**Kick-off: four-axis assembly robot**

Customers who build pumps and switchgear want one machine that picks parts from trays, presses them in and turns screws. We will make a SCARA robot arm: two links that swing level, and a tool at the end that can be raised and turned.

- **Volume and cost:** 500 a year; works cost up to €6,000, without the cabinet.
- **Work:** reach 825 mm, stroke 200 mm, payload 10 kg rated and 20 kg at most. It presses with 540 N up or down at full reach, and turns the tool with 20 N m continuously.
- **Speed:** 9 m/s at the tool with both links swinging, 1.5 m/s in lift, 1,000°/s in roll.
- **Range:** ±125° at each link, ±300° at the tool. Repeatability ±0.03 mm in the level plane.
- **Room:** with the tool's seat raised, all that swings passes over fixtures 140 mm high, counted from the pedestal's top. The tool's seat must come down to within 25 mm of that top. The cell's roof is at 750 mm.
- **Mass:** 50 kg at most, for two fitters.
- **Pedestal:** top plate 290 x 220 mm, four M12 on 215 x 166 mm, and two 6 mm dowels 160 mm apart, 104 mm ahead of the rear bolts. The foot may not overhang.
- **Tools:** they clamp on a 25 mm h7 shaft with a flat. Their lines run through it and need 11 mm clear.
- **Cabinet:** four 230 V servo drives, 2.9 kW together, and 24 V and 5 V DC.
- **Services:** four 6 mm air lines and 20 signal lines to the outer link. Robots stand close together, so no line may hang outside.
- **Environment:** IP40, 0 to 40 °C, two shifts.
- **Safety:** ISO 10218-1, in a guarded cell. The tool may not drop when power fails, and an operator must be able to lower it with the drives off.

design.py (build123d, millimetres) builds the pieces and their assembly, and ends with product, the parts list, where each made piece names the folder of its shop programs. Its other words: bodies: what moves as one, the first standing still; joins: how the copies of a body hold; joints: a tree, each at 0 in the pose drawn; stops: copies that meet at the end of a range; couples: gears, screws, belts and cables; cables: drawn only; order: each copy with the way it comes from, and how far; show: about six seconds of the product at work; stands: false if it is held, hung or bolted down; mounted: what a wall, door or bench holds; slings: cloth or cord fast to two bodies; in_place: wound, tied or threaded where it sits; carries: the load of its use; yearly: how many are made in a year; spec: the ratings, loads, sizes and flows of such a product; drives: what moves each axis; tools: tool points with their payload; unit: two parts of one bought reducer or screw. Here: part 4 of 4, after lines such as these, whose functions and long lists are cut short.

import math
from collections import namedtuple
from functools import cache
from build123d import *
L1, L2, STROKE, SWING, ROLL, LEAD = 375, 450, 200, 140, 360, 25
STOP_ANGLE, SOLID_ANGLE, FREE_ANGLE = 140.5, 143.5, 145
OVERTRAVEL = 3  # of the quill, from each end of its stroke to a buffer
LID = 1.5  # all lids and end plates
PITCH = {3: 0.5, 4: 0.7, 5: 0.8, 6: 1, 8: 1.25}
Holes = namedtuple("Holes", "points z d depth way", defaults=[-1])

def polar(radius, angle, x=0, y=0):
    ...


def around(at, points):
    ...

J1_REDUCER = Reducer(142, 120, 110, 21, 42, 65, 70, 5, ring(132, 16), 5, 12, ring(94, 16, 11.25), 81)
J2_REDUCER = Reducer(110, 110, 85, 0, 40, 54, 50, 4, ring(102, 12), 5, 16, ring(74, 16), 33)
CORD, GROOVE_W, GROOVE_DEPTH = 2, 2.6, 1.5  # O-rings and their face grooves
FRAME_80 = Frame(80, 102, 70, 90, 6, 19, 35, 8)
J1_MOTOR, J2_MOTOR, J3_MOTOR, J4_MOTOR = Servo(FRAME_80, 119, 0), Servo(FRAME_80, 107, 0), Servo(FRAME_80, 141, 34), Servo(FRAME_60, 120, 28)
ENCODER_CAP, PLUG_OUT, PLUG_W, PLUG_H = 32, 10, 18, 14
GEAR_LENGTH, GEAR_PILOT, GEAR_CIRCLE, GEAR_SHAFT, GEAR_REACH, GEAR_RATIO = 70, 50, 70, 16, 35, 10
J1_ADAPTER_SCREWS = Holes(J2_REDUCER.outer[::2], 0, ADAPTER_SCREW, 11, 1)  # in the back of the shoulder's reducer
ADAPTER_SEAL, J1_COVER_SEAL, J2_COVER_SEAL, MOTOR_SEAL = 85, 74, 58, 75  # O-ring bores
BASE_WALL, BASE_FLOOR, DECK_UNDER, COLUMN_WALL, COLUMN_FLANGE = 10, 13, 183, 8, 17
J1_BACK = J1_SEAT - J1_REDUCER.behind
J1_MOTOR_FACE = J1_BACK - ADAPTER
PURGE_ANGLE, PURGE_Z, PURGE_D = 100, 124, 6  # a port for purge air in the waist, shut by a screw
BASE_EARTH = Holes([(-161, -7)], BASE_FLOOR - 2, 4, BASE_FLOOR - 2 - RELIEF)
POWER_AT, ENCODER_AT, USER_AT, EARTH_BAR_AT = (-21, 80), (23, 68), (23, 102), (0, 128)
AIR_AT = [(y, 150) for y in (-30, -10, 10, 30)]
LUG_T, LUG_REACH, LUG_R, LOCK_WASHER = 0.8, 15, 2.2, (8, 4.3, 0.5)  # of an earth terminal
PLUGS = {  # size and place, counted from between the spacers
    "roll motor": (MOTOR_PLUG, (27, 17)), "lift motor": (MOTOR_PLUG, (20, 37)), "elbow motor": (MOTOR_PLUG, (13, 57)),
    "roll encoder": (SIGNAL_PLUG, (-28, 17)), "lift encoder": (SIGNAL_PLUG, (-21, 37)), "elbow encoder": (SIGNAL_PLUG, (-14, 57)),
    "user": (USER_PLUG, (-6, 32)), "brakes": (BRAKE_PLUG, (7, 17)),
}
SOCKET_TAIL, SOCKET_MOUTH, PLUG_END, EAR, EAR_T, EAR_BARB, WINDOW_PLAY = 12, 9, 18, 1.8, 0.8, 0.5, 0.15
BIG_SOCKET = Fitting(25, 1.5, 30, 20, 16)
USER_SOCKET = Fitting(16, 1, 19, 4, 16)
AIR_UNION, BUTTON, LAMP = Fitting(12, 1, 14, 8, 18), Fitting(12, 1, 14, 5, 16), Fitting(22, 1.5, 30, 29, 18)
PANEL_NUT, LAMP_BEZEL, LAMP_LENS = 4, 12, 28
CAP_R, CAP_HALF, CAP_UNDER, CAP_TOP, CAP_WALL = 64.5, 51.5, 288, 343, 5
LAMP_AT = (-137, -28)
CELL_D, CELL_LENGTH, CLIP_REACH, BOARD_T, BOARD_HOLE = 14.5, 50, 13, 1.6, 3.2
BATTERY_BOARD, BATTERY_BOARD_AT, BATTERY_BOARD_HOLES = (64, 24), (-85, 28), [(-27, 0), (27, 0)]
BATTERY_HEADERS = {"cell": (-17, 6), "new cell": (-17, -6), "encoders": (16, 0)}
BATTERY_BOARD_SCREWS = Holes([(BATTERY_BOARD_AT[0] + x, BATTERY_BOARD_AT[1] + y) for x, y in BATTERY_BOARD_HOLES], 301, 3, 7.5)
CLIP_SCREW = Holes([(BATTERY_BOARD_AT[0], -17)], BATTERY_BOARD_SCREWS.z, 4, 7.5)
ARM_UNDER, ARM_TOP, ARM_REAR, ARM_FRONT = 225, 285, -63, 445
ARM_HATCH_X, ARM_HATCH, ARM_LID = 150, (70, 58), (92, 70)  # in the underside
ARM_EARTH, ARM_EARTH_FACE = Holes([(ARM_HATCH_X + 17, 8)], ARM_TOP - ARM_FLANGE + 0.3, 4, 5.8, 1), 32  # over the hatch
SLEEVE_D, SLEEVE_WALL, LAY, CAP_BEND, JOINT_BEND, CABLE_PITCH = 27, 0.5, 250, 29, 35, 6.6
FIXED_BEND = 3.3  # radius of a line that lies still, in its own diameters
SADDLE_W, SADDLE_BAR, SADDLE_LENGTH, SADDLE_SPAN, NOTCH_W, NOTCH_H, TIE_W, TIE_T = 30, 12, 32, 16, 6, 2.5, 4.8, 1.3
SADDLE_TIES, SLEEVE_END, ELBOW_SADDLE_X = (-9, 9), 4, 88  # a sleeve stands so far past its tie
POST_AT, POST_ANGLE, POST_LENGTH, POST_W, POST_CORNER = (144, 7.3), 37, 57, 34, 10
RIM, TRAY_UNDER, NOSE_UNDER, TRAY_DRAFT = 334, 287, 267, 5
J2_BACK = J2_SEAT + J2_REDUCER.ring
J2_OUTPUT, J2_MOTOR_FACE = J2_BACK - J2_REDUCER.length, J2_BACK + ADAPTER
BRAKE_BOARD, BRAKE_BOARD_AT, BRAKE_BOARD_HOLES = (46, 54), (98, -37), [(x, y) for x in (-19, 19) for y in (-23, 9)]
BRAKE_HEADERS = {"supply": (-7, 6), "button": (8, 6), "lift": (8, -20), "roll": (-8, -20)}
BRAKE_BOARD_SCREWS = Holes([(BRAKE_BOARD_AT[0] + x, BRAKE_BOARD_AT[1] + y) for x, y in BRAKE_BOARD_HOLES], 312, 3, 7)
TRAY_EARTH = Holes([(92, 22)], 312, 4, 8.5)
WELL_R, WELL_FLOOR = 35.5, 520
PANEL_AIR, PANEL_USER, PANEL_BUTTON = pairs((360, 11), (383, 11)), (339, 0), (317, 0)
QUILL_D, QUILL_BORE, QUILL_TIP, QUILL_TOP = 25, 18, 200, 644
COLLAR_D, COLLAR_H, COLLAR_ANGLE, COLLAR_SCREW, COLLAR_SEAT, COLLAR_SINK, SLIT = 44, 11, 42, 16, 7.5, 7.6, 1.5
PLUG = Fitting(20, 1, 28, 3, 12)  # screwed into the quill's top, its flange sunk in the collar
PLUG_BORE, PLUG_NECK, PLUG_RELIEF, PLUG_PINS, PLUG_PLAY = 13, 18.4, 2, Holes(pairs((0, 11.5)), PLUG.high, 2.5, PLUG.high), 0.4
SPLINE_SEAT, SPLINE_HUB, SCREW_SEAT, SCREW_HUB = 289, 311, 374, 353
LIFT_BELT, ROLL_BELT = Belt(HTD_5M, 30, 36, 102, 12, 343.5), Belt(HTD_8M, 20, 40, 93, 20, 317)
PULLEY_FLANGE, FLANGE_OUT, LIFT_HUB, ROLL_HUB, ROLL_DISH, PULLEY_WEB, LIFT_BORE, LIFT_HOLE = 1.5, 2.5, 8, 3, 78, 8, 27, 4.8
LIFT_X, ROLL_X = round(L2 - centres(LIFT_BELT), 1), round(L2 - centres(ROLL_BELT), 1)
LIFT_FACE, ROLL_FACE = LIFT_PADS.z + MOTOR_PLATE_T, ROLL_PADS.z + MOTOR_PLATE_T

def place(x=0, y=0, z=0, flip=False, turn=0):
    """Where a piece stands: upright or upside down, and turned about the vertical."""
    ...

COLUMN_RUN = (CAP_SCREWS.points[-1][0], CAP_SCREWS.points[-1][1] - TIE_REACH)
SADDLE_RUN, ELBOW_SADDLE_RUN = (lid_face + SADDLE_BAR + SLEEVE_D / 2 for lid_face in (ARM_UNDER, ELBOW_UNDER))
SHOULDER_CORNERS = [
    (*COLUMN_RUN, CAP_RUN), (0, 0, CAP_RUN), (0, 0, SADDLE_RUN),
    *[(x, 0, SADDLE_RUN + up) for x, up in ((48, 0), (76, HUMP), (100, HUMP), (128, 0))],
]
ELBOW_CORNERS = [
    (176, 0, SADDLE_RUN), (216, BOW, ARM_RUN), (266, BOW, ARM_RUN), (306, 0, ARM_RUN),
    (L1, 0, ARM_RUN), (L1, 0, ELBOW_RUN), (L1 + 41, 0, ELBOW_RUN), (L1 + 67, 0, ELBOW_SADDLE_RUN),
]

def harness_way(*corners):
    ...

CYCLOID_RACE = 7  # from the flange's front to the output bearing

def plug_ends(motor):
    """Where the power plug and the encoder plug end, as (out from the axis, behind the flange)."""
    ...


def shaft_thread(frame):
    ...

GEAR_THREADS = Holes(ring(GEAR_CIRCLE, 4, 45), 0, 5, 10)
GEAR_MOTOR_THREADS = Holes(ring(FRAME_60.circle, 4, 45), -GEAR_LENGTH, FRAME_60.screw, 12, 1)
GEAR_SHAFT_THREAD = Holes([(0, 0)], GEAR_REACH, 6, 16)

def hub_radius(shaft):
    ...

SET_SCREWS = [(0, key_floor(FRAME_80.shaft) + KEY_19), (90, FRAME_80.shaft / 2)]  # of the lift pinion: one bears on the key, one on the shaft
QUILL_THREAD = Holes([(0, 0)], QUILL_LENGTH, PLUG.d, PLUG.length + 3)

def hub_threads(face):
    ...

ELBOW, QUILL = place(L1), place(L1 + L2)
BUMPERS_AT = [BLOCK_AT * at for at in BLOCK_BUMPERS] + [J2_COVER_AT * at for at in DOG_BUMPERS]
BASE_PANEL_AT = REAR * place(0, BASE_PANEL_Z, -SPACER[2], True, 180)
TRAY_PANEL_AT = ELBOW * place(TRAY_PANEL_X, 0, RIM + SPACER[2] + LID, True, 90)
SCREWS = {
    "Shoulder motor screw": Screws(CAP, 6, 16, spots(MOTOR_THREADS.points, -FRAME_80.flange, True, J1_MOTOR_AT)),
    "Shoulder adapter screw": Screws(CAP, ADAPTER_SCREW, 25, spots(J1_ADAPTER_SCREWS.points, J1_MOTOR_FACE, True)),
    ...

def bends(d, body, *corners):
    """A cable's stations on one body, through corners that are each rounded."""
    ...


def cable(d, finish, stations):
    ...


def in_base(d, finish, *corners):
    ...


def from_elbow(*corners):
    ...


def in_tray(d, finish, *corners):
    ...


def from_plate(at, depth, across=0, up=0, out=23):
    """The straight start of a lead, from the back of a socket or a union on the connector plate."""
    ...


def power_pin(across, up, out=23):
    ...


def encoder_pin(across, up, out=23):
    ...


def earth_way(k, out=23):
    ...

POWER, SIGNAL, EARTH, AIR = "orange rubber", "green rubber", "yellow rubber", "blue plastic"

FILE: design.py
CORE, RING, VALLEY, LAY_START, RETURN_RUN = 2.9, 9.3, 11.4, 215, 134  # radii of the harness's layers; heights where its lay begins, and of its loop in the base
# A line of the harness: its size, its layer and angle in the round bundle, and its lane up the elbow's post, in pitches along and across
Strand = namedtuple("Strand", "d finish layer angle lane")
LINES = {
    "brakes": Strand(4, "black rubber", RING, 0, (0.5, 1)),
    "user": Strand(6.5, "grey rubber", RING, 35, (-1.5, 1)),
    "lift motor": Strand(6.5, POWER, RING, 78, (-1.5, 0)),
    "air 1": Strand(6, AIR, RING, 120, (-1.5, -1)),
    "air 2": Strand(6, AIR, RING, 160, (-0.5, -1)),
    "air 3": Strand(6, AIR, RING, 200, (0.5, -1)),
    "air 4": Strand(6, AIR, RING, 240, (1.5, -1)),
    "elbow motor": Strand(6.5, POWER, RING, 282, (1.5, 0)),
    "roll motor": Strand(6.5, POWER, RING, 325, (1.5, 1)),
    "elbow encoder": Strand(5, SIGNAL, CORE, 150, (-0.5, 0)),
    "lift encoder": Strand(5, SIGNAL, CORE, 30, (-0.5, 1)),
    "roll encoder": Strand(5, SIGNAL, CORE, 270, (0.5, 0)),
    "arm earth": Strand(2.5, EARTH, VALLEY, -14, None),
    "tray earth": Strand(2.5, EARTH, VALLEY, 14, (0, 0.5)),
}


@cache
def lay():
    """Places 3 mm apart along the harness's middle, each with its body, two directions across it that don't twist, and the angle the lay has turned."""
    way = harness_way((*COLUMN_RUN, LAY_START), *SHOULDER_CORNERS, *ELBOW_CORNERS, (L1 + ELBOW_SADDLE_X + SADDLE_TIES[1], 0, ELBOW_SADDLE_RUN))
    count, side, places = 6 * round(way.length / 18), Vector(1, 0, 0), []
    for k in range(count + 1):
        at, heading = way @ (k / count), way % (k / count)
        side = (side - heading * side.dot(heading)).normalized()
        body = "base" if at.X < ARM_REAR or at.Z > ARM_TOP else "inner arm" if at.Z > ARM_UNDER else "outer arm"
        places.append((body, at, side, heading.cross(side), 360 * way.length * k / count / LAY))
    return places


def laid(line):
    """A line's stations in the round bundle."""
    points = [at + side * u + across * v for _, at, side, across, turn in lay() for u, v in [polar(line.layer, line.angle + turn)]]
    return [(lay()[k][0], points[k], (points[min(k + 1, len(points) - 1)] - points[max(k - 1, 0)]).normalized()) for k in range(0, len(points), 6)]


def up_to_lay(line, start):
    """A line's stations from its start in the base, up the column and on through the bundle."""
    bundle = laid(line)
    _, first, heading = bundle[0]
    return bends(line.d, "base", *start, first - heading * 16, first)[:-1] + bundle


def harness(name, start, *onward):
    """One line of the harness, from the base through both joints and up the post into the tray."""
    line = LINES[name]
    stations = up_to_lay(line, start)
    _, last, heading = stations[-1]
    x, y = polar(line.lane[1] * CABLE_PITCH, POST_ANGLE + 90, *polar(line.lane[0] * CABLE_PITCH, POST_ANGLE, *POST_AT))
    corners = from_elbow((x, y, min(last.Z, ELBOW_SADDLE_RUN + 3)), (x, y, RIM + 6), *onward)
    return cable(line.d, line.finish, stations + bends(line.d, "outer arm", last, last + heading * 4, *corners)[1:])


def arm_earth(line):
    """It leaves the bundle between the two sleeves."""
    stations = [station for station in up_to_lay(line, earth_way(2, 14)) if station[1].X < ARM_HATCH_X + SADDLE_TIES[0]]
    _, last, _ = stations[-1]
    gap = min((station[1] for station in laid(line)), key=lambda at: abs(at.X - ARM_HATCH_X))
    return cable(line.d, line.finish, stations + bends(line.d, "inner arm", last, (ARM_HATCH_X - 1, gap.Y, gap.Z), *to_lug(ARM_EARTH, -90, 20))[1:])


def on_panel(panel, name, *heights):
    """Points on the axis of a plug and its socket."""
    return [tuple((panel * place(*PLUGS[name][1], z)).position) for z in heights]


def plugged(name, pin, *onward):
    """A line with a plug at each end, and the leads from the connector plate and to its load, which end in the two sockets."""
    line, tray = LINES[name], ELBOW.inverse() * TRAY_PANEL_AT
    plug = on_panel(tray, name, PLUG_END + 16, PLUG_END)
    (socket,) = on_panel(tray, name, -SOCKET_TAIL)
    return [to_socket(name, pin), harness(name, service_loop(name), *plug), in_tray(line.d, line.finish, socket, (*socket[:2], onward[0][2]), *onward)]


def to_socket(name, pin):
    return in_base(*LINES[name][:2], *pin, *on_panel(BASE_PANEL_AT, name, -SOCKET_TAIL - 14, -SOCKET_TAIL))


def service_loop(name):
    """From its plug a line turns up and runs back to the column, so that the connector plate can be drawn out with the panel."""
    plug, turn = on_panel(BASE_PANEL_AT, name, PLUG_END, PLUG_END + 22)
    _, first, _ = laid(LINES[name])[0]
    height = max(RETURN_RUN + COLUMN_RUN[0] - first.X, plug[2] + 2 * FIXED_BEND * LINES[name].d)
    return [plug, turn, (*turn[:2], height), (first.X + 4, first.Y, height)]


def air_start(at):
    """A tube turns up from its union, and leans toward the column's middle."""
    union, turn = from_plate(at, AIR_UNION.length, out=21)
    return [union, turn, (turn[0], turn[1] / 3, DECK_UNDER - 2)]


def to_lug(holes, turn, out):
    """The last two corners of an earth lead, which runs level into its terminal."""
    return [(*polar(LUG_REACH + length, turn, *holes.points[0]), holes.z - holes.way * LUG_R) for length in (out, 0)]


def side_plugs(x, motor, face):
    """The rear faces of the power plug and the encoder plug of a motor whose plugs look toward -y."""
    return [(x - PLUG_W / 2, PLUG_OUT / 2 - out, face + back) for out, back in plug_ends(motor)]


def to_panel(at, fitting, z, x):
    """Along the far side of the lift motor, and up into the port panel."""
    return (x, 50, z), (at[0], 52, z), (*at, z), (*at, WELL_FLOOR - fitting.length)


J1_PLUGS = [(-out, 0, J1_MOTOR_FACE - back) for out, back in plug_ends(J1_MOTOR)]
J2_PLUGS = [(out, 0, J2_MOTOR_FACE + back) for out, back in plug_ends(J2_MOTOR)]
J3_PLUGS, J4_PLUGS = side_plugs(LIFT_X, J3_MOTOR, LIFT_FACE), side_plugs(ROLL_X, J4_MOTOR, ROLL_FACE + GEAR_LENGTH)


def brake_header(name, up=0):
    return BRAKE_BOARD_AT[0] + BRAKE_HEADERS[name][0], BRAKE_BOARD_AT[1] + BRAKE_HEADERS[name][1], BRAKE_BOARD_SCREWS.z + BOARD_T + up


def battery_header(name, up=0):
    return *around(BATTERY_BOARD_AT, [BATTERY_HEADERS[name]])[0], BATTERY_BOARD_SCREWS.z + BOARD_T + up


def up_column(start, y):
    """A thin lead's corners from the connector plate, behind the harness, into the cap."""
    x = COLUMN_RUN[0] - SLEEVE_D / 2 - 2
    return [*start, (*start[-1][:2], start[-1][2] + 20), (x + 8, y, 165), (x, y, DECK_UNDER + 5), (x, y, CAP_UNDER + 24)]


def brake_lead(name, plug):
    x, y, z = plug
    return in_tray(3.5, "black rubber", brake_header(name), brake_header(name, 60), (130, -56, z - 25), (x - 22, y - 12, z - 5), (x, y - 2, z - 5))


CELL_X, CELL_Y, CELL_Z = CLIP_SCREW.points[0][0] - CELL_LENGTH / 2, CLIP_SCREW.points[0][1] - CLIP_REACH, CLIP_SCREW.z + CELL_D / 2 + 1
# Rails, all from the controller's cabinet but the last:
#   motor phases, 230 V AC drives: J1 6.6 A rated, J2 and J3 4.8 A, J4 2.8 A. The drives limit them to 9.1, 14.5, 5.8 and 5.5 A, which give
#     the joints' peak ratings; twelve poles of the power socket, a 4-core cable to each motor, whose earth core goes to the earth bar
#   24 V DC, 1.5 A: four poles to the brake board (two brake outputs, a steady line for the release button, and the return), and on to each
#     brake; two poles light the lamp
#   5 V DC, 1 A: encoder socket, one screened cable to each of the four absolute encoders, whose serial lines go back to their drives
#   3.6 V, 0.2 mA: the cell, through the battery board and the encoder socket's pins, to the encoders' turn counters
# The cabinet holds the mains breaker, a fuse for each rail, and the two-channel stop circuit. That brakes all axes under power, then removes
# the drives' torque and both brake outputs; if the mains fail, the drives short their motors' phases, and a battery feeds the release button's line alone.
# Cap, elbow housing and nut bracket are earthed through their bare joint faces, and lids and saddles through bare lands and serrated washers.
# User lines and air pass straight to the port panel.
# The harness is a finished loom with a keyed plug at each end of each cable; its tubes end in push-in unions and its earth leads on screws.
# Its loose, fine-stranded cores are laid up round, so that it twists about its own middle in bends and straights alike. Each sleeve is tied
# at its two ends only: that leaves 350 mm to twist at each joint, or 400 degrees a metre, past nothing but liners, bushes and rounded gates.
CABLES = [
    # power and encoder cables of the elbow, lift and roll motors, and the user's lines
    *plugged("elbow motor", power_pin(-9, 8, 12), (75, 0, J2_PLUGS[0][2] + 2), J2_PLUGS[0]),
    *plugged("lift motor", power_pin(-1, -3, 12), (150, -46, J3_PLUGS[0][2]), J3_PLUGS[0]),
    *plugged("roll motor", power_pin(9, -12, 12), (150, -35, J4_PLUGS[0][2]), J4_PLUGS[0]),
    *plugged("elbow encoder", encoder_pin(6, 4, 12), (65, 0, J2_PLUGS[1][2]), J2_PLUGS[1]),
    *plugged("lift encoder", encoder_pin(0, 6, 12), (150, -48, J3_PLUGS[1][2]), (215, -48, J3_PLUGS[1][2]), J3_PLUGS[1]),
    *plugged("roll encoder", encoder_pin(-6, -3, 12), J4_PLUGS[1]),
    *plugged("user", from_plate(USER_AT, USER_SOCKET.length, out=13), *to_panel(PANEL_USER, USER_SOCKET, 458, 140)),
    # the brakes' supply, and the four air tubes
    to_socket("brakes", power_pin(-10, -10, 12)),
    harness("brakes", service_loop("brakes"), (118, -26, 352), brake_header("supply", 32), brake_header("supply")),
    *[
        harness(f"air {k + 1}", air_start(AIR_AT[k]), (x, 50, 400), *to_panel(PANEL_AIR[k], AIR_UNION, 450 - 8 * k, x))
        for k, x in enumerate((136, 143, 150, 157))
    ],
    # the shoulder motor and its encoder, with slack under the plug panel
    in_base(6.5, POWER, *power_pin(6, -23, 22), (-140, -38, 22), (-95, -40, 22), (-74, 0, J1_PLUGS[0][2]), J1_PLUGS[0]),
    in_base(5, SIGNAL, *encoder_pin(3, -6, 32), (-125, 36, 22), (-85, 36, 22), (-65, 0, J1_PLUGS[1][2]), J1_PLUGS[1]),
    # the lamp
    in_base(
        3, "black rubber", *up_column(power_pin(-4, 24, 14), -9),
        (LAMP_AT[0] - 18, LAMP_AT[1] - 2, CAP_UNDER + 16), (*LAMP_AT, CAP_UNDER + 16), (*LAMP_AT, CAP_TOP + LID - LAMP.length),
    ),
    # protective earth, from the power socket's earth contact to the bar, and from there to a screw of its own in base, inner arm and tray
    in_base(2.5, EARTH, *power_pin(6, 24, 12), *earth_way(8, 16)[::-1]),
    in_base(2.5, EARTH, *earth_way(7, 24), (-148, 42, 100), (-150, 42, 36), *to_lug(BASE_EARTH, 90, 6)),
    arm_earth(LINES["arm earth"]),
    harness("tray earth", earth_way(4, 24), (122, 30, 345), *to_lug(TRAY_EARTH, 0, 11)),
    # from the cell to the battery board, under the sleeve, and on to the encoders' pins
    in_base(
        2.5, "red rubber", (CELL_X, CELL_Y, CELL_Z), (CELL_X - 13, CELL_Y, CELL_Z), (CELL_X - 13, -12, CELL_Z - 10), (CELL_X - 13, 16, CELL_Z - 10),
        (CELL_X - 13, battery_header("cell")[1], CELL_Z + 12), battery_header("cell", 18), battery_header("cell"),
    ),
    in_base(
        3, "red rubber", *up_column(encoder_pin(-6, 4, 14), 9), (-160, 39, CAP_UNDER + 36), (-90, 39, CAP_UNDER + 36),
        battery_header("encoders", 22), battery_header("encoders"),
    ),
    # from the brake board to both brakes and to the release button
    brake_lead("lift", J3_PLUGS[0]),
    brake_lead("roll", J4_PLUGS[0]),
    in_tray(
        3, "black rubber", brake_header("button"), brake_header("button", 22), (122, -46, 365), (135, -55, 430), (335, -50, 440), (335, -18, 491),
        (*PANEL_BUTTON, 491), (*PANEL_BUTTON, WELL_FLOOR - BUTTON.length),
    ),
]


# ---------------------------------------------------------------- product


def made(name, material, finish, **more):
    return {name: {"folder": name.lower().replace(" ", "_"), "material": material, "finish": finish, **more}}


def bought(name, sold_as, material, finish, grams, threads=(), **more):
    return {name: {"bought": sold_as, "material": material, "finish": finish, "grams": grams, **({"threads": list(threads)} if threads else {}), **more}}


def threads(holes, pitch=None):
    return [
        {"male": False, "d": holes.d, "pitch": pitch or PITCH[holes.d], "from": [x, y, holes.z], "to": [x, y, holes.z + holes.way * holes.depth]}
        for x, y in holes.points
    ]


def output_threads(size):
    return threads(Holes(size.inner, size.length, size.screw, size.thread))


def servo(joint, motor, sold_as, stator, rotor, brake=0):
    """The parts of one bought servo, with their masses in grams."""
    return {
        **bought(f"{joint} motor", sold_as, "aluminium", "black paint", stator),
        **bought(f"{joint} rotor", sold_as, "steel", "bright steel", rotor, threads(shaft_thread(motor.frame))),
        **bought(f"{joint} encoder", sold_as, "aluminium", "dark grey paint", 120),
        **(bought(f"{joint} brake", sold_as, "steel", "black paint", brake) if brake else {}),
    }


def fine_thread(size, male, length):
    return [{"male": male, "d": size.d, "pitch": size.pitch, "from": [0, 0, 0], "to": [0, 0, -length]}]


def fitting(name, sold_as, size, material, finish, grams):
    return bought(name, sold_as, material, finish, grams, fine_thread(size, True, size.length))


def panel_nut(name, size, grams):
    return bought(name, f"panel nut M{size.d} x {size.pitch}", "brass", "nickel", grams, fine_thread(size, False, PANEL_NUT))


def o_ring(name, seal):
    return {name: {"bought": f"ORING {seal}x{CORD}", "material": "rubber NBR"}}


def pinion(name, belt, shaft, material, finish, grams, holes=()):
    sold_as = f"timing pulley HTD {belt.form.pitch}M, {belt.small} teeth, {belt.width} mm belt, bore {shaft}, keyway"
    return bought(name, sold_as, material, finish, grams, holes)


SET_SCREW_THREADS = [
    {"male": False, "d": 5, "pitch": PITCH[5], "from": [*polar(seat, turn), LIFT_HUB / 2], "to": [*polar(hub_radius(FRAME_80.shaft), turn), LIFT_HUB / 2]}
    for turn, seat in SET_SCREWS
]


def timing_belt(name, belt, newtons, grams):
    pitch = belt.form.pitch
    sold_as = f"timing belt round-tooth {pitch} mm, high-power, {belt.width} wide, endless, {belt.teeth * pitch} long, {belt.teeth} teeth, {newtons} N"
    return bought(name, sold_as, "rubber", "black rubber", grams)


def line_plug(kind, rating, grams):
    sold_as = f"wire-to-wire connector, keyed and latched, snap-in panel mount, {rating}"
    return {**bought(f"{kind} line socket", sold_as, "PA6", "white plastic", grams), **bought(f"{kind} line plug", sold_as, "PA6", "white plastic", grams)}


def copies(name, *numbers):
    """The named copies of a piece; of a screw, all of them if no numbers are given."""
    return [f"{name}-{k}" for k in numbers or range(1, len(SCREWS[name].places) + 1)]


def every(*names):
    return [copy for name in names for copy in copies(name)]


def one(*names):
    return [f"{name}-1" for name in names]


ABOVE, BELOW, FRONT, BEHIND, NEAR = [0, 0, 1], [0, 0, -1], [1, 0, 0], [-1, 0, 0], [0, -1, 0]


def put(what, way=None, travel=60):
    return {"put": what, **({"from": way, "travel": travel} if way else {})}


def tied(*ties):
    return {"put": list(ties), "in_place": "tied"}


def bumpers_on(name, before):
    """The steps that fit a pair of bumpers, each square to its seat; so many bumper screws come before theirs."""
    ways = [[round(v, 3) for v in at.z_axis.direction] for at in BUMPERS_AT[before:before + 2]]
    return [put([copy], way, 25) for k, way in enumerate(ways, 1) for copy in (f"{name}-{k}", f"Bumper screw-{before + k}")]


def saddle_on(k):
    return [
        put([f"Cable saddle-{k}"], ABOVE, 20), put(copies("Lock washer", 2 * k + 4, 2 * k + 5), BELOW, 20), put(copies("Arm saddle screw", 2 * k - 1, 2 * k), BELOW, 20),
    ]


def plugs_in(k, way):
    """The steps that make up a plug panel."""
    return [put([f"Plug panel-{k + 1}"]), put(SOCKETS[k] + LINE_PLUGS[k], way, 40)]


def group(name, *steps):
    return {"group": name, "steps": list(steps)}


CAST, BAR, SHEET, SILVER = "aluminium A356", "aluminium 6061-T6", "aluminium 5052-H32", "#c4c5c9 paint"
SCREW_SPLINE = "ball screw spline 25 x 25, hollow shaft with rotary screw nut"
SPLINE_NUT = "rotary ball spline nut 25 with support bearing"
GEARHEAD = f"planetary gearbox 60, {GEAR_RATIO} to 1, low backlash, 15 N m, taper roller bearings for 3200 N radial"
J1_UNIT = f"cycloidal reducer 142 with roller output bearing, {J1_REDUCER.ratio} to 1, 167 N m, 880 N m tilting"
J2_UNIT = f"cycloidal reducer 110 with roller output bearing, {J2_REDUCER.ratio} to 1, 122 N m, 740 N m tilting"
TIE = f"harness tie, nylon, {TIE_W} wide, 220 N"
SLEEVE = f"braided sleeve, polyester, {SLEEVE_D} across, cut to length"
PANEL_PAIRS = [{"Motor": (1, 2, 3), "Signal": (1, 2, 3), "User": (1,), "Brake": (1,)}, {"Motor": (4, 5, 6), "Signal": (4, 5, 6), "User": (2,)}]  # in base and tray
SOCKETS, LINE_PLUGS = (
    [[copy for kind, numbers in panel.items() for copy in copies(f"{kind} line {half}", *numbers)] for panel in PANEL_PAIRS] for half in ("socket", "plug")
)
COLLAR_WAY = [*polar(1, COLLAR_ANGLE - 90), 0]
PAYLOAD, THRUST = 20, 540  # kg at most; N up or down at the tool
VERTICAL = {"type": "hinge", "axis": [0, 0, 1]}

product = {
    "name": "ISR20SC SCARA robot",
    "yearly": 500,
    "pieces": {
        **made("Base", CAST, SILVER),
        **made("Shoulder cap", CAST, SILVER),
        **made("Elbow housing", CAST, SILVER),
        **made("Tray", CAST, SILVER),
        **made("Inner arm", "aluminium 6063-T6", SILVER),
        **made("Shoulder boss", BAR, "aluminium"),
        **made("Elbow boss", BAR, "aluminium"),
        **made("Dome", "PC-ABS", "#f7f7f7 plastic"),
        **made("Port panel", SHEET, "#77787b anodised aluminium"),
        **made("Base lid", SHEET, SILVER),
        **made("Cap lid", SHEET, SILVER),
        **made("Elbow lid", SHEET, SILVER),
        **made("Belt lid", SHEET, SILVER),
        **made("Arm lid", SHEET, SILVER),
        **made("Access foil", "PET", "#c4c5c9 plastic"),
        **made("Liner", "PET", "white plastic"),
        **made("End plate", SHEET, SILVER),
        **made("Connector plate", "mild steel S235", "zinc steel"),
        **made("Plug panel", "steel DC01", "zinc steel"),
        **made("Cable saddle", BAR, "aluminium"),
        **made("Lift plate", "mild steel S235", "zinc steel"),
        **made("Roll plate", "mild steel S235", "zinc steel"),
        **made("Shoulder adapter", BAR, "aluminium"),
        **made("Elbow adapter", BAR, "aluminium"),
        **made("Shoulder cover", BAR, "aluminium"),
        **made("Elbow cover", "aluminium 7075-T6", "aluminium"),
        **made("Nut bracket", BAR, "aluminium"),
        **made("Quill guard", "aluminium 6063-T6", "black anodised aluminium"),
        **made("Panel post", BAR, "aluminium"),
        **made("Roll pulley", BAR, "grey anodised aluminium"),
        **made("Lift pulley", BAR, "grey anodised aluminium"),
        **made("Lift flange", SHEET, "aluminium"),
        **made("Stop block", "aluminium 7075-T6", "aluminium"),
        **made("Stop sleeve", "steel C45", "zinc steel"),
        **made("Striker", "steel C45", "zinc steel"),
        **made("Stop collar", "steel C45", "chrome"),
        **made("Quill plug", "steel C45", "chrome", threads=[{**fine_thread(PLUG, True, PLUG.length)[0], "from": [0, 0, -PLUG_RELIEF]}]),
        **made("Stop cup", BAR, "black anodised aluminium"),
        **made("Stop bumper", "TPU", "#d9d6cc plastic"),
        **made("Dog bumper", "TPU", "#d9d6cc plastic"),
        **made("Cable bush", "acetal (POM)", "black plastic"),
        **made("Quill buffer", "rubber NBR", "black rubber"),
        **made("Drop buffer", "TPU", "#d9d6cc plastic"),
        **made("Battery board", "FR4", "green plastic"),
        **made("Brake board", "FR4", "green plastic"),
        **servo("Shoulder", J1_MOTOR, "AC servo motor 1000 W, 230 V, 3.2 N m, flange 80, oil seal, absolute encoder", 1880, 600),
        **servo("Elbow", J2_MOTOR, "AC servo motor 750 W, 230 V, 2.4 N m, flange 80, oil seal, absolute encoder", 1580, 500),
        **servo("Lift", J3_MOTOR, "AC servo motor 750 W, 230 V, 2.4 N m, flange 80, oil seal, absolute encoder, 24 V brake 3.2 N m", 1580, 600, 600),
        **servo("Roll", J4_MOTOR, "AC servo motor 400 W, 230 V, 1.27 N m, flange 60, absolute encoder, 24 V brake 1.5 N m", 780, 300, 300),
        **bought("Shoulder reducer case", J1_UNIT, "bearing steel", "bright steel", 1900, threads(J1_ADAPTER_SCREWS)),
        **bought("Shoulder reducer output", J1_UNIT, "bearing steel", "chrome", 2530, output_threads(J1_REDUCER)),
        **bought("Shoulder reducer input", J1_UNIT, "bearing steel", "bright steel", 270),
        **bought("Elbow reducer case", J2_UNIT, "bearing steel", "bright steel", 1300),
        **bought("Elbow reducer output", J2_UNIT, "bearing steel", "bright steel", 1750, output_threads(J2_REDUCER)),
        **bought("Elbow reducer input", J2_UNIT, "bearing steel", "bright steel", 270),
        **bought("Gearhead", GEARHEAD, "steel", "grey steel", 750, threads(GEAR_THREADS) + threads(GEAR_MOTOR_THREADS)),
        **bought("Gearhead carrier", GEARHEAD, "steel", "bright steel", 250, threads(GEAR_SHAFT_THREAD)),
        **bought("Gearhead sun", GEARHEAD, "steel", "bright steel", 100),
        **bought("Quill", SCREW_SPLINE, "bearing steel", "chrome", 820, threads(QUILL_THREAD, PLUG.pitch)),
        **bought("Screw nut", SCREW_SPLINE, "bearing steel", "bright steel", 420, threads(hub_threads(SCREW_HUB - SCREW_SEAT))),
        **bought("Screw nut ring", SCREW_SPLINE, "bearing steel", "bright steel", 220),
        **bought("Spline nut", SPLINE_NUT, "bearing steel", "bright steel", 540, threads(hub_threads(SPLINE_HUB - SPLINE_SEAT))),
        **bought("Spline nut ring", SPLINE_NUT, "bearing steel", "bright steel", 220),
        **pinion("Lift pinion", LIFT_BELT, FRAME_80.shaft, "aluminium 6061", "aluminium", 95, SET_SCREW_THREADS),
        **pinion("Roll pinion", ROLL_BELT, GEAR_SHAFT, "steel C45", "blackened steel", 310),
        **timing_belt("Lift belt", LIFT_BELT, 400, 26),
        **timing_belt("Roll belt", ROLL_BELT, 1400, 85),
        **bought("Motor key", "parallel key DIN6885 A 6 x 6 x 20, steel C45", "steel C45", "bright steel", 5),
        **bought("Gearhead key", "parallel key DIN6885 A 5 x 5 x 20, steel C45", "steel C45", "bright steel", 4),
        **bought("Power socket", "heavy-duty rectangular connector, size 10 B, bulkhead, 18 poles and earth, 500 V, 16 A", "aluminium", "grey paint", 150),

        **fitting("Encoder socket", "circular panel socket M25, 26 poles, 60 V, 3 A", BIG_SOCKET, "brass", "nickel", 70),
        **fitting("User socket", "circular panel socket M16, 24 poles, 60 V, 1 A", USER_SOCKET, "brass", "nickel", 20),
        **fitting("Air union", "push-in bulkhead union M12, 6 mm tube, 10 bar", AIR_UNION, "brass", "nickel", 16),
        **fitting("Release button", "brake release push button M12, momentary, 24 V 2 A", BUTTON, "stainless steel", "stainless steel", 10),
        **fitting("Lamp", "dome signal lamp 22 mm, LED, 24 V 0.5 W", LAMP, "PC", "#f0f0f0 plastic", 20),
        **panel_nut("Socket nut", BIG_SOCKET, 6),
        **panel_nut("User socket nut", USER_SOCKET, 4),
        **panel_nut("Panel nut", AIR_UNION, 3),
        **panel_nut("Lamp nut", LAMP, 5),
        **bought("Encoder cell", "lithium primary cell ER14505, 3.6 V 2.6 Ah, with lead and plug", "steel", "purple plastic", 19),
        **bought("Cable tie", TIE, "PA6", "black plastic", 1),
        **bought("Post tie", TIE, "PA6", "black plastic", 1, flexible=True),
        **bought("Cap tie", TIE, "PA6", "black plastic", 1, flexible=True),
        **bought("Shoulder sleeve", SLEEVE, "fabric", "black fabric", 9),
        **bought("Elbow sleeve", SLEEVE, "fabric", "black fabric", 9),
        **line_plug("Motor", "4 poles, 300 V, 15 A", 3),
        **line_plug("Signal", "6 poles, 60 V, 3 A", 1),
        **line_plug("User", "20 poles, 60 V, 1 A", 3),
        **line_plug("Brake", "4 poles, 60 V, 3 A", 1),
        **bought("Cell clip", "nylon P-clip 14.5, M4", "PA6", "white plastic", 1),
        **bought("Earth terminal", "earth ring lug for an M4 screw, tinned copper, 2.5 mm2", "copper", "tin", 1),
        **bought("Earth bar", "earth terminal bar, brass, 9 ways, 2.5 mm2", "brass", "brass", 38),
        **bought("Lock washer", "serrated lock washer DIN 6798 A, for M4", "spring steel", "zinc steel", 0.1),
        **bought("Lid washer", "serrated lock washer DIN 6798 A, for M3, captive on its screw", "spring steel", "zinc steel", 0.05),
        **bought("Pinion washer", "extra large washer ISO 7094, for M6", "steel", "zinc steel", 5),
        **bought("Slot washer", "heavy washer DIN 7349, for M6", "steel", "zinc steel", 5),
        **bought("Tie post", "aluminium spacer 10 x 6.4 x 25", "aluminium", "aluminium", 3),
        **bought("Panel spacer", "aluminium spacer 10 x 5.3 x 75", "aluminium", "aluminium", 11),
        **bought("Jack sleeve", "steel spacer 8 x 6.2 x 5.5", "steel", "zinc steel", 1),
        **o_ring("Shoulder adapter seal", ADAPTER_SEAL),
        **o_ring("Elbow adapter seal", ADAPTER_SEAL),
        **o_ring("Shoulder cover seal", J1_COVER_SEAL),
        **o_ring("Elbow cover seal", J2_COVER_SEAL),
        **o_ring("Motor seal", MOTOR_SEAL),
        "Dowel": {"bought": "ISO2338 5x12"},
        "Stop block dowel": {"bought": "ISO2338 8x20"},
        **{name: {"bought": f"{size.standard} M{size.d}x{size.length}", "finish": "zinc steel"} for name, size in SCREWS.items()},
    },
    "bodies": {
        "base": ["Base-1"],
        "shoulder rotor": one("Shoulder rotor", "Shoulder reducer input", "Motor key"),
        "inner arm": [
            *one("Inner arm", "Shoulder boss", "Elbow boss", "Shoulder reducer output", "Shoulder cover", "Shoulder cover seal", "Stop block"),
            *one("Elbow reducer output", "Elbow cover", "Elbow cover seal", "Arm lid", "Cable saddle", "Arm earth screw", "Elbow sleeve"),
            *copies("End plate", 1, 2), *copies("Cable bush", 1, 2), *copies("Access foil", 1, 2), *copies("Stop block dowel", 1, 2),
            *copies("Stop bumper", 1, 2), *copies("Dog bumper", 1, 2), *copies("Cable tie", 1, 2), *copies("Liner", 2, 3), "Earth terminal-2",
            *copies("Lock washer", 2, 6, 7), *copies("Lid washer", 7, 8, 9, 10), *copies("Arm saddle screw", 1, 2),
            *every("Shoulder cover screw", "Shoulder output screw", "Elbow cover screw", "Elbow output screw"),
            *every("Stop block screw", "Bumper screw", "End plate screw", "Arm lid screw"),
        ],
        "outer arm": [
            *one("Tray", "Dome", "Port panel", "Quill guard", "Release button", "Elbow housing", "Elbow lid", "Brake board", "Nut bracket"),
            *one("Elbow reducer case", "Elbow adapter", "Elbow adapter seal", "Elbow motor", "Elbow encoder"),
            *one("Roll plate", "Gearhead", "Roll motor", "Roll brake", "Roll encoder", "Roll belt", "Spline nut ring"),
            *one("Lift plate", "Lift motor", "Lift brake", "Lift encoder", "Lift belt", "Screw nut ring", "Stop cup"),
            "User socket-2", "User socket nut-2", *copies("Belt lid", 1, 2), *copies("Dowel", 1, 2, 3, 4), *copies("Panel post", 1, 2),
            *copies("Air union", 5, 6, 7, 8), *copies("Panel nut", 5, 6, 7, 8, 9), *copies("Slot washer", *range(1, 9)), *copies("Jack sleeve", 1, 2, 3, 4),
            "Tie post-2", "Post tie-1", "Earth terminal-3", "Earth screw-2", "Motor seal-2", "Drop buffer-1", "Cable saddle-2", "Liner-4",
            *copies("Cable tie", 3, 4), *copies("Lock washer", 3, 8, 9), *copies("Lid washer", *range(11, 16)), *copies("Arm saddle screw", 3, 4),
            *one("Striker", "Striker screw"), *copies("Stop block dowel", 3, 4),
            "Plug panel-2", *copies("Panel spacer", 3, 4), *copies("Tray spacer screw"), *SOCKETS[1], *LINE_PLUGS[1],
            *every("Elbow ring screw", "Elbow motor screw", "Post screw", "Post tie screw", "Elbow lid screw", "Belt lid screw", "Brake board screw"),
            *every("Spline ring screw", "Screw ring screw", "Bracket screw", "Motor plate screw", "Jack screw", "Lift motor screw", "Roll motor screw"),
            *every("Gearhead screw", "Post foot screw", "Panel screw", "Dome screw", "Ledge screw"),
        ],
        "elbow rotor": [*one("Elbow rotor", "Elbow reducer input"), "Motor key-2"],
        "spline nut": [*one("Spline nut", "Roll pulley"), *copies("Roll pulley screw")],
        "roll pinion": one("Gearhead carrier", "Gearhead key", "Roll pinion", "Pinion washer", "Pinion end screw"),
        "roll rotor": [*one("Roll rotor", "Gearhead sun"), "Gearhead key-2"],
        "screw nut": [*one("Screw nut", "Lift pulley", "Lift flange"), *copies("Lift pulley screw")],
        "lift rotor": [*one("Lift rotor", "Lift pinion"), "Motor key-3", *copies("Pinion set screw")],
        "quill": [*one("Quill", "Quill plug", "Quill buffer"), *copies("Stop collar", 1, 2), *copies("Collar screw")],
    },
    "joins": [
        *[[bush, "Inner arm-1", "snap"] for bush in copies("Cable bush", 1, 2)],
        *[[foil, "Inner arm-1", "glue"] for foil in copies("Access foil", 1, 2)],
        *[[boss, "Inner arm-1", "glue"] for boss in one("Shoulder boss", "Elbow boss")],
        *[[f"Liner-{k + 1}", wall, "glue"] for k, wall in enumerate(one("Cap lid", "Inner arm", "Inner arm", "Elbow lid"))],
        *[[f"Cable tie-{k + 1}", f"Cable saddle-{k // 2 + 1}", "tie"] for k in range(4)],
        ["Cap tie-1", "Tie post-1", "tie"],
        ["Post tie-1", "Tie post-2", "tie"],
        ["Cap tie-1", "Shoulder sleeve-1", "tie"],
        ["Cable tie-2", "Elbow sleeve-1", "tie"],
        *[[socket, f"Plug panel-{k + 1}", "snap"] for k, sockets in enumerate(SOCKETS) for socket in sockets],
        *[[f"Dowel-{k + 1}", casting, "press"] for k, casting in enumerate(one("Tray", "Tray", "Elbow housing", "Elbow housing", "Base", "Base"))],
        *[[f"Stop block dowel-{k + 1}", keeper, "press"] for k, keeper in enumerate(one("Inner arm", "Inner arm", "Tray", "Tray"))],
        *[[collar, "Quill-1", "clamp"] for collar in copies("Stop collar", 1, 2)],
        ["Quill buffer-1", "Stop collar-1", "glue"],
        ["Drop buffer-1", "Stop cup-1", "press"],
        ["Quill guard-1", "Port panel-1", "glue"],
        ["Cell clip-1", "Encoder cell-1", "clamp"],
    ],
    "slings": [["Shoulder sleeve-1", "base", "inner arm"], ["Elbow sleeve-1", "inner arm", "outer arm"]],
    # Each joint has its whole range. With J2 beyond 133 degrees and J1 beyond 85 to the same side, the dome would meet the
    # shoulder cap: the controller shuts that corner out. Links and quill can crush a hand, so the robot works in a guarded cell.
    "joints": [
        {"name": "J1", **VERTICAL, "on": "base", "moves": "inner arm", "at": [0, 0, J1_BACK + J1_REDUCER.ring - CYCLOID_RACE], "range": [-SWING, SWING]},
        {"name": "J2", **VERTICAL, "on": "inner arm", "moves": "outer arm", "at": [L1, 0, J2_BACK - J2_REDUCER.ring + CYCLOID_RACE], "range": [-SWING, SWING]},
        {"name": "J4", **VERTICAL, "on": "outer arm", "moves": "spline nut", "at": [L1 + L2, 0, SPLINE_SEAT], "range": [-ROLL, ROLL]},
        {  # from buffer to buffer; the controller uses the stroke between 0 and -STROKE
            "name": "J3", "type": "slide", "axis": [0, 0, 1], "on": "spline nut", "moves": "quill", "at": [L1 + L2, 0, SPLINE_SEAT],
            "range": [-STROKE - OVERTRAVEL, OVERTRAVEL],
        },
        {"name": "shoulder rotor", **VERTICAL, "on": "base", "moves": "shoulder rotor", "at": [0, 0, J1_MOTOR_FACE]},
        {"name": "elbow rotor", **VERTICAL, "on": "outer arm", "moves": "elbow rotor", "at": [L1, 0, J2_MOTOR_FACE]},
        {"name": "screw nut", **VERTICAL, "on": "outer arm", "moves": "screw nut", "at": [L1 + L2, 0, SCREW_SEAT]},
        {"name": "lift rotor", **VERTICAL, "on": "outer arm", "moves": "lift rotor", "at": [L1 + LIFT_X, 0, LIFT_FACE]},
        {"name": "roll pinion", **VERTICAL, "on": "outer arm", "moves": "roll pinion", "at": [L1 + ROLL_X, 0, ROLL_FACE]},
        {"name": "roll rotor", **VERTICAL, "on": "outer arm", "moves": "roll rotor", "at": [L1 + ROLL_X, 0, ROLL_FACE + GEAR_LENGTH]},
    ],
    # The stops lie past the controller's ranges. At the drives' peak torque the bumpers bear 3.4 kN (8 MPa) at J1 and 3.8 kN (17 MPa) at J2.
    # Crushed by 30% they take 30 J and 10 J: with the rated load, a third and a fifth of full speed. A harder blow lands on metal, 1.5 degrees
    # short of column and post, and dents block, sleeve, dog or striker, which are then renewed. From full speed only the drives can stop the
    # arm, so the controller brakes ahead of each limit. The release button lets the quill down in steps, at 0.4 m/s at most, onto a 25 mm buffer.
    "stops": [
        {"joint": "J1", "at": -STOP_ANGLE, "between": ["Stop bumper-1", "Stop sleeve-1"]},
        {"joint": "J1", "at": STOP_ANGLE, "between": ["Stop bumper-2", "Stop sleeve-1"]},
        {"joint": "J2", "at": STOP_ANGLE, "between": ["Dog bumper-1", "Striker-1"]},
        {"joint": "J2", "at": -STOP_ANGLE, "between": ["Dog bumper-2", "Striker-1"]},
        {"joint": "J3", "at": OVERTRAVEL, "between": ["Quill buffer-1", "Spline nut-1"]},
        {"joint": "J3", "at": -STROKE - OVERTRAVEL, "between": ["Stop collar-2", "Drop buffer-1"]},
    ],
    "couples": [
        {"follows": "shoulder rotor", "drive": "J1", "ratio": J1_REDUCER.ratio, "between": ["Shoulder reducer input-1", "Shoulder reducer output-1"], "unit": True},
        {"follows": "elbow rotor", "drive": "J2", "ratio": J2_REDUCER.ratio, "between": ["Elbow reducer input-1", "Elbow reducer case-1"], "unit": True},
        {"follows": "screw nut", "drive": "J3", "ratio": -360 / LEAD, "between": ["Screw nut-1", "Quill-1"], "unit": True},
        {"follows": "lift rotor", "drive": "screw nut", "between": ["Lift pinion-1", "Lift pulley-1"], "belt": "Lift belt-1"},
        {"follows": "roll pinion", "drive": "J4", "between": ["Roll pinion-1", "Roll pulley-1"], "belt": "Roll belt-1"},
        {"follows": "roll rotor", "drive": "roll pinion", "ratio": GEAR_RATIO, "between": ["Gearhead sun-1", "Gearhead carrier-1"], "unit": True},
    ],
    # J1 is rated by its reducer, and J2 by its motor at 85% through the gear; J2's peak holds 20 kg against J1's full swing. Their speeds
    # give the tip its 10,400 mm/s, with the motors at 4790 and 3710 rpm. The lift drive's peak also speeds up its own rotor, pulleys and
    # nut, which count as 27 kg: 21 kg rise at 12 m/s2 with 460 N on the quill. The arms' weight tilts J1 by 140 N m; with the rated
    # thrust that makes 677 N m, and with the peak 784 of the 880 allowed. J2 takes 395 of its 740 N m. The roll belt pulls 884 N at J4's peak.
    "drives": [
        {"joint": "J1", "by": ["Shoulder motor-1", "Shoulder rotor-1"], "rated": 167, "peak": 304, "speed": 355, "brake": False},
        {"joint": "J2", "by": ["Elbow motor-1", "Elbow rotor-1"], "rated": 67, "peak": 200, "speed": 675, "brake": False},
        {"joint": "J3", "by": ["Lift motor-1", "Lift rotor-1"], "rated": 651, "peak": 780, "speed": 1500, "brake": True, "with": "J4"},
        {"joint": "J4", "by": ["Roll motor-1", "Roll rotor-1"], "rated": 23, "peak": 45, "speed": 1300, "brake": True},
    ],
    "tools": [{"on": "Quill-1", "at": [L1 + L2, 0, QUILL_TIP], "payload_kg": PAYLOAD}],
    "cables": CABLES,
    # Cables aren't steps. The harness is threaded in its sleeves, plugs first, once both reducers are screwed on, by the arm's hatch and open
    # ends, and each tie is then pulled tight round it. The shoulder motor goes in, and comes out, by the hatch in the foot.
    # Each belt is laid on its nut's pulley first; its drive is hooked in, jacked back and screwed down
    "order": [
        put(one("Base")),
        put(one("Purge screw"), [*polar(1, PURGE_ANGLE), 0], 20),
        put(["Earth terminal-1"], ABOVE, 20),
        put(["Lock washer-1"], ABOVE, 20),
        put(["Earth screw-1"], ABOVE, 20),
        put(copies("Dowel", 5, 6), ABOVE, 20),
        group(
            "shoulder reducer",
            put(one("Shoulder reducer case", "Shoulder reducer output", "Shoulder reducer input")),
            group("shoulder flange", put(one("Shoulder adapter")), put(one("Shoulder adapter seal"), ABOVE, 10)),
            put(["@shoulder flange"], BELOW, 30),
            put(copies("Shoulder adapter screw"), BELOW, 40),
        ),
        put(["@shoulder reducer"], ABOVE, 80),
        put(copies("Shoulder ring screw"), ABOVE),
        group(
            "shoulder drive",
            put(one("Shoulder motor", "Shoulder encoder", "Shoulder rotor")),
            put(one("Motor key"), BEHIND, 20),
            put(["Motor seal-1"], ABOVE, 50),
        ),
        put(["@shoulder drive"], BELOW, 190),
        put(copies("Shoulder motor screw"), BELOW, 160),
        put(one("Stop sleeve"), ABOVE),
        put(copies("Shoulder stop bolt"), ABOVE, 80),
        group("shoulder seal", put(one("Shoulder cover")), put(one("Shoulder cover seal"), BELOW, 10)),
        put(["@shoulder seal"], ABOVE, 20),
        put(copies("Shoulder cover screw"), ABOVE, 20),
        group(
            "arm",
            put(one("Inner arm")),
            put(["Liner-2"], BEHIND, 180),
            put(["Liner-3"], FRONT, 190),
            put(one("Shoulder boss"), BEHIND, 130),
            put(one("Elbow boss"), FRONT, 130),
            put(copies("Stop block dowel", 1, 2), BELOW, 20),
            group("shoulder stop", put(one("Stop block")), *bumpers_on("Stop bumper", 0)),
            put(["@shoulder stop"], BELOW, 20),
            put(copies("Stop block screw"), BELOW),
            put(["Earth terminal-2"], BELOW),
            put(["Lock washer-2"], BELOW),
            put(one("Arm earth screw"), BELOW),
        ),
        put(["@arm"], ABOVE, 80),
        put(copies("Shoulder output screw"), ABOVE, 90),
        group(
            "elbow",
            put(one("Tray")),
            put(one("Elbow reducer case", "Elbow reducer output", "Elbow reducer input"), ABOVE, 70),
            group("elbow seal", put(one("Elbow adapter")), put(one("Elbow adapter seal"), BELOW, 10)),
            put(["@elbow seal"], ABOVE, 40),
            put(copies("Elbow ring screw"), ABOVE, 80),
            put(copies("Dowel", 1, 2), ABOVE, 20),
            put(copies("Stop block dowel", 3, 4), BELOW, 40),
            put(one("Striker"), BELOW, 30),
            put(one("Striker screw"), BELOW, 40),
            group("elbow stop", put(one("Elbow cover")), put(one("Elbow cover seal"), ABOVE, 10), *bumpers_on("Dog bumper", 2)),
            put(["@elbow stop"], BELOW, 40),
            put(copies("Elbow cover screw"), BELOW, 40),
            put(copies("Belt lid", 1, 2), BELOW, 20),
            put(copies("Belt lid screw"), BELOW, 20),
        ),
        put(["@elbow"], ABOVE, 80),
        put(copies("Elbow output screw"), BELOW, 110),
        put(["Cable bush-1", "Access foil-1"], ABOVE, 30),
        put(["Cable bush-2", "Access foil-2"], BELOW, 30),
        group("elbow drive", put(one("Elbow motor", "Elbow encoder", "Elbow rotor")), put(["Motor key-2"], FRONT, 20)),
        put(["Motor seal-2"], ABOVE, 10),
        put(["@elbow drive"], ABOVE, 80),
        put(copies("Elbow motor screw"), ABOVE, 130),
        group("post", put(one("Elbow housing")), put(copies("Dowel", 3, 4), ABOVE, 20)),
        put(["@post"], BELOW, 80),
        put(["Tie post-2"], ABOVE),
        put(every("Post screw", "Post tie screw"), ABOVE, 80),
        put(one("Shoulder cap"), ABOVE),
        put(["Tie post-1"], ABOVE),
        put(every("Cap screw", "Cap tie screw"), ABOVE, 90),
        {"put": one("Shoulder sleeve", "Elbow sleeve"), "in_place": "threaded"},
        group("hatch", put(one("Arm lid")), *saddle_on(1)),
        put(["@hatch"], BELOW, 40),
        put(copies("Lid washer", 7, 8, 9, 10), BELOW, 20),
        put(copies("Arm lid screw"), BELOW, 20),
        group("elbow hatch", put(one("Elbow lid")), put(["Liner-4"], ABOVE, 10), *saddle_on(2)),
        put(["@elbow hatch"], BELOW, 40),
        put(copies("Lid washer", *range(11, 16)), BELOW, 20),
        put(copies("Elbow lid screw"), BELOW, 20),
        tied(*one("Cap tie", "Post tie"), *copies("Cable tie", 1, 2, 3, 4)),
        put(["Brake board-1", "Earth terminal-3"], ABOVE),
        put(["Lock washer-3"], ABOVE),
        put([*copies("Brake board screw"), "Earth screw-2"], ABOVE),
        put(copies("Panel spacer", 3, 4), ABOVE),
        group("tray plugs", *plugs_in(1, BELOW)),
        put(["@tray plugs"], FRONT, 60),
        put(copies("Tray spacer screw"), ABOVE, 110),
        put(one("Spline nut", "Spline nut ring"), ABOVE, 120),
        put(copies("Spline ring screw"), ABOVE, 80),
        put(one("Roll pulley"), ABOVE),
        put(copies("Roll pulley screw"), ABOVE),
        put(one("Roll belt"), ABOVE),
        group(
            "roll drive",
            put(one("Gearhead", "Gearhead carrier", "Gearhead sun")),
            group("roll motor", put(one("Roll motor", "Roll brake", "Roll encoder", "Roll rotor")), put(["Gearhead key-2"], FRONT, 20)),
            put(["@roll motor"], ABOVE),
            put(copies("Roll motor screw"), ABOVE, 130),
            put(one("Roll plate"), BELOW),
            put(copies("Gearhead screw"), BELOW),
            put(one("Gearhead key"), FRONT, 20),
            put(one("Roll pinion"), BELOW),
            put(one("Pinion washer"), BELOW),
            put(one("Pinion end screw"), BELOW),
        ),
        put(["@roll drive"], ABOVE, 80),
        put(copies("Jack sleeve", 1, 2), ABOVE),
        put(copies("Slot washer", 1, 2, 3, 4), ABOVE),
        put(copies("Motor plate screw", 1, 2, 3, 4), ABOVE),
        put(copies("Jack screw", 1, 2), BEHIND, 20),
        group(
            "quill",
            put(one("Quill", "Screw nut", "Screw nut ring")),
            put(one("Nut bracket"), BELOW, 220),
            put(one("Stop cup"), ABOVE, 270),
            put(copies("Screw ring screw"), ABOVE),
            put(one("Drop buffer"), ABOVE, 250),
            put(one("Lift pulley"), BELOW, 200),
            put(copies("Panel post", 1, 2), ABOVE),
            put(copies("Post foot screw"), BELOW, 80),
            put(one("Lift belt"), BELOW, 200),
            put(one("Lift flange"), BELOW, 200),
            put(copies("Lift pulley screw"), BELOW),
        ),
        put(["@quill"], ABOVE, 200),
        put(copies("Bracket screw"), ABOVE, 80),
        group(
            "lift drive",
            put(one("Lift motor", "Lift brake", "Lift encoder", "Lift rotor")),
            put(one("Lift plate"), BELOW),
            put(copies("Lift motor screw"), ABOVE, 150),
            put(["Motor key-3"], FRONT, 20),
            put(one("Lift pinion"), BELOW),
            put(["Pinion set screw-1"], FRONT),
            put(["Pinion set screw-2"], NEAR, 80),
        ),
        put(["@lift drive"], ABOVE, 80),
        put(copies("Jack sleeve", 3, 4), ABOVE),
        put(copies("Slot washer", 5, 6, 7, 8), ABOVE),
        put(copies("Motor plate screw", 5, 6, 7, 8), ABOVE),
        put(copies("Jack screw", 3, 4), BEHIND, 20),
        group("low collar", put(["Stop collar-1"]), put(["Quill buffer-1"], ABOVE, 10)),
        put(["@low collar"], BELOW),
        put(["Collar screw-1"], COLLAR_WAY, 40),
        group(
            "ports",
            put(one("Port panel")),
            put(one("Quill guard"), BELOW, 20),
            put(["User socket-2", "Release button-1", *copies("Air union", 5, 6, 7, 8)], ABOVE, 40),
            put(["User socket nut-2", *copies("Panel nut", 5, 6, 7, 8, 9)], BELOW, 30),
        ),
        put(["@ports"], ABOVE, 260),
        put(copies("Panel screw"), ABOVE, 30),
        put(["Stop collar-2"], ABOVE, 30),
        put(one("Quill plug"), ABOVE, 20),
        put(["Collar screw-2"], COLLAR_WAY, 40),
        group(
            "connectors",
            put(one("Connector plate")),
            put([*one("Power socket", "Encoder socket", "User socket"), *copies("Air union", 1, 2, 3, 4)], BEHIND, 30),
            put(copies("Power socket screw"), BEHIND, 30),
            put([*one("Socket nut", "User socket nut", "Earth bar"), *copies("Panel nut", 1, 2, 3, 4)], FRONT, 30),
            put(copies("Lock washer", 4, 5), FRONT, 30),
            put(copies("Terminal screw"), FRONT, 30),
            put(copies("Panel spacer", 1, 2), FRONT, 30),
            group("base plugs", *plugs_in(0, FRONT)),
            put(["@base plugs"], FRONT, 30),
            put(copies("Base spacer screw"), FRONT, 90),
        ),
        put(["@connectors"], BEHIND, 110),
        put(copies("Connector plate screw"), BEHIND),
        group("cell", put(one("Cell clip")), put(one("Encoder cell"), FRONT)),
        put(["@cell"], ABOVE),
        put(one("Battery board"), ABOVE),
        put(every("Clip screw", "Battery board screw"), ABOVE),
        group("lamp lid", put(one("Cap lid")), put(["Liner-1"], BELOW, 10), put(one("Lamp"), ABOVE, 30), put(one("Lamp nut"), BELOW, 30)),
        put(["@lamp lid"], ABOVE, 40),
        put(copies("Lid washer", *range(1, 7)), ABOVE, 20),
        put(copies("Cap lid screw"), ABOVE, 20),
        put(["End plate-1"], BEHIND, 20),
        put(["End plate-2"], FRONT, 20),
        put(copies("End plate screw", 1, 2, 3, 4), BEHIND, 20),
        put(copies("End plate screw", 5, 6, 7, 8), FRONT, 20),
        put(one("Base lid"), BELOW, 20),
        put(copies("Base lid screw"), BELOW, 20),
        put(one("Dome"), ABOVE, 330),
        put(copies("Dome screw"), BEHIND, 30),
        put(copies("Ledge screw"), ABOVE, 30),
    ],
    "show": [
        {"light": True, "seconds": 0.2},
        {"move": {"J1": -55, "J2": -60, "J4": 115}, "seconds": 1},
        {"move": {"J3": -170}, "seconds": 0.5},
        {"move": {"J3": -10}, "seconds": 0.5},
        {"move": {"J1": 35, "J2": 95, "J4": -220}, "seconds": 1.6},
        {"move": {"J3": -170}, "seconds": 0.5},
        {"move": {"J3": 0}, "seconds": 0.5},
        {"move": {"J1": 0, "J2": 0, "J4": 0}, "seconds": 1.2},
    ],
    "carries": [{"on": ["Quill-1"], "newtons": round(9.81 * PAYLOAD)}],
    "stands": False,
    "mounted": ["Base-1"],
    "spec": {
        "grams": 42000, "volts": 230, "watts": 2900, "ip": 40,
        "loads": [{"on": "Quill-1", "newtons": THRUST, "way": way, "at": [L1 + L2, 0, QUILL_TIP]} for way in (ABOVE, BELOW)],
    },
}
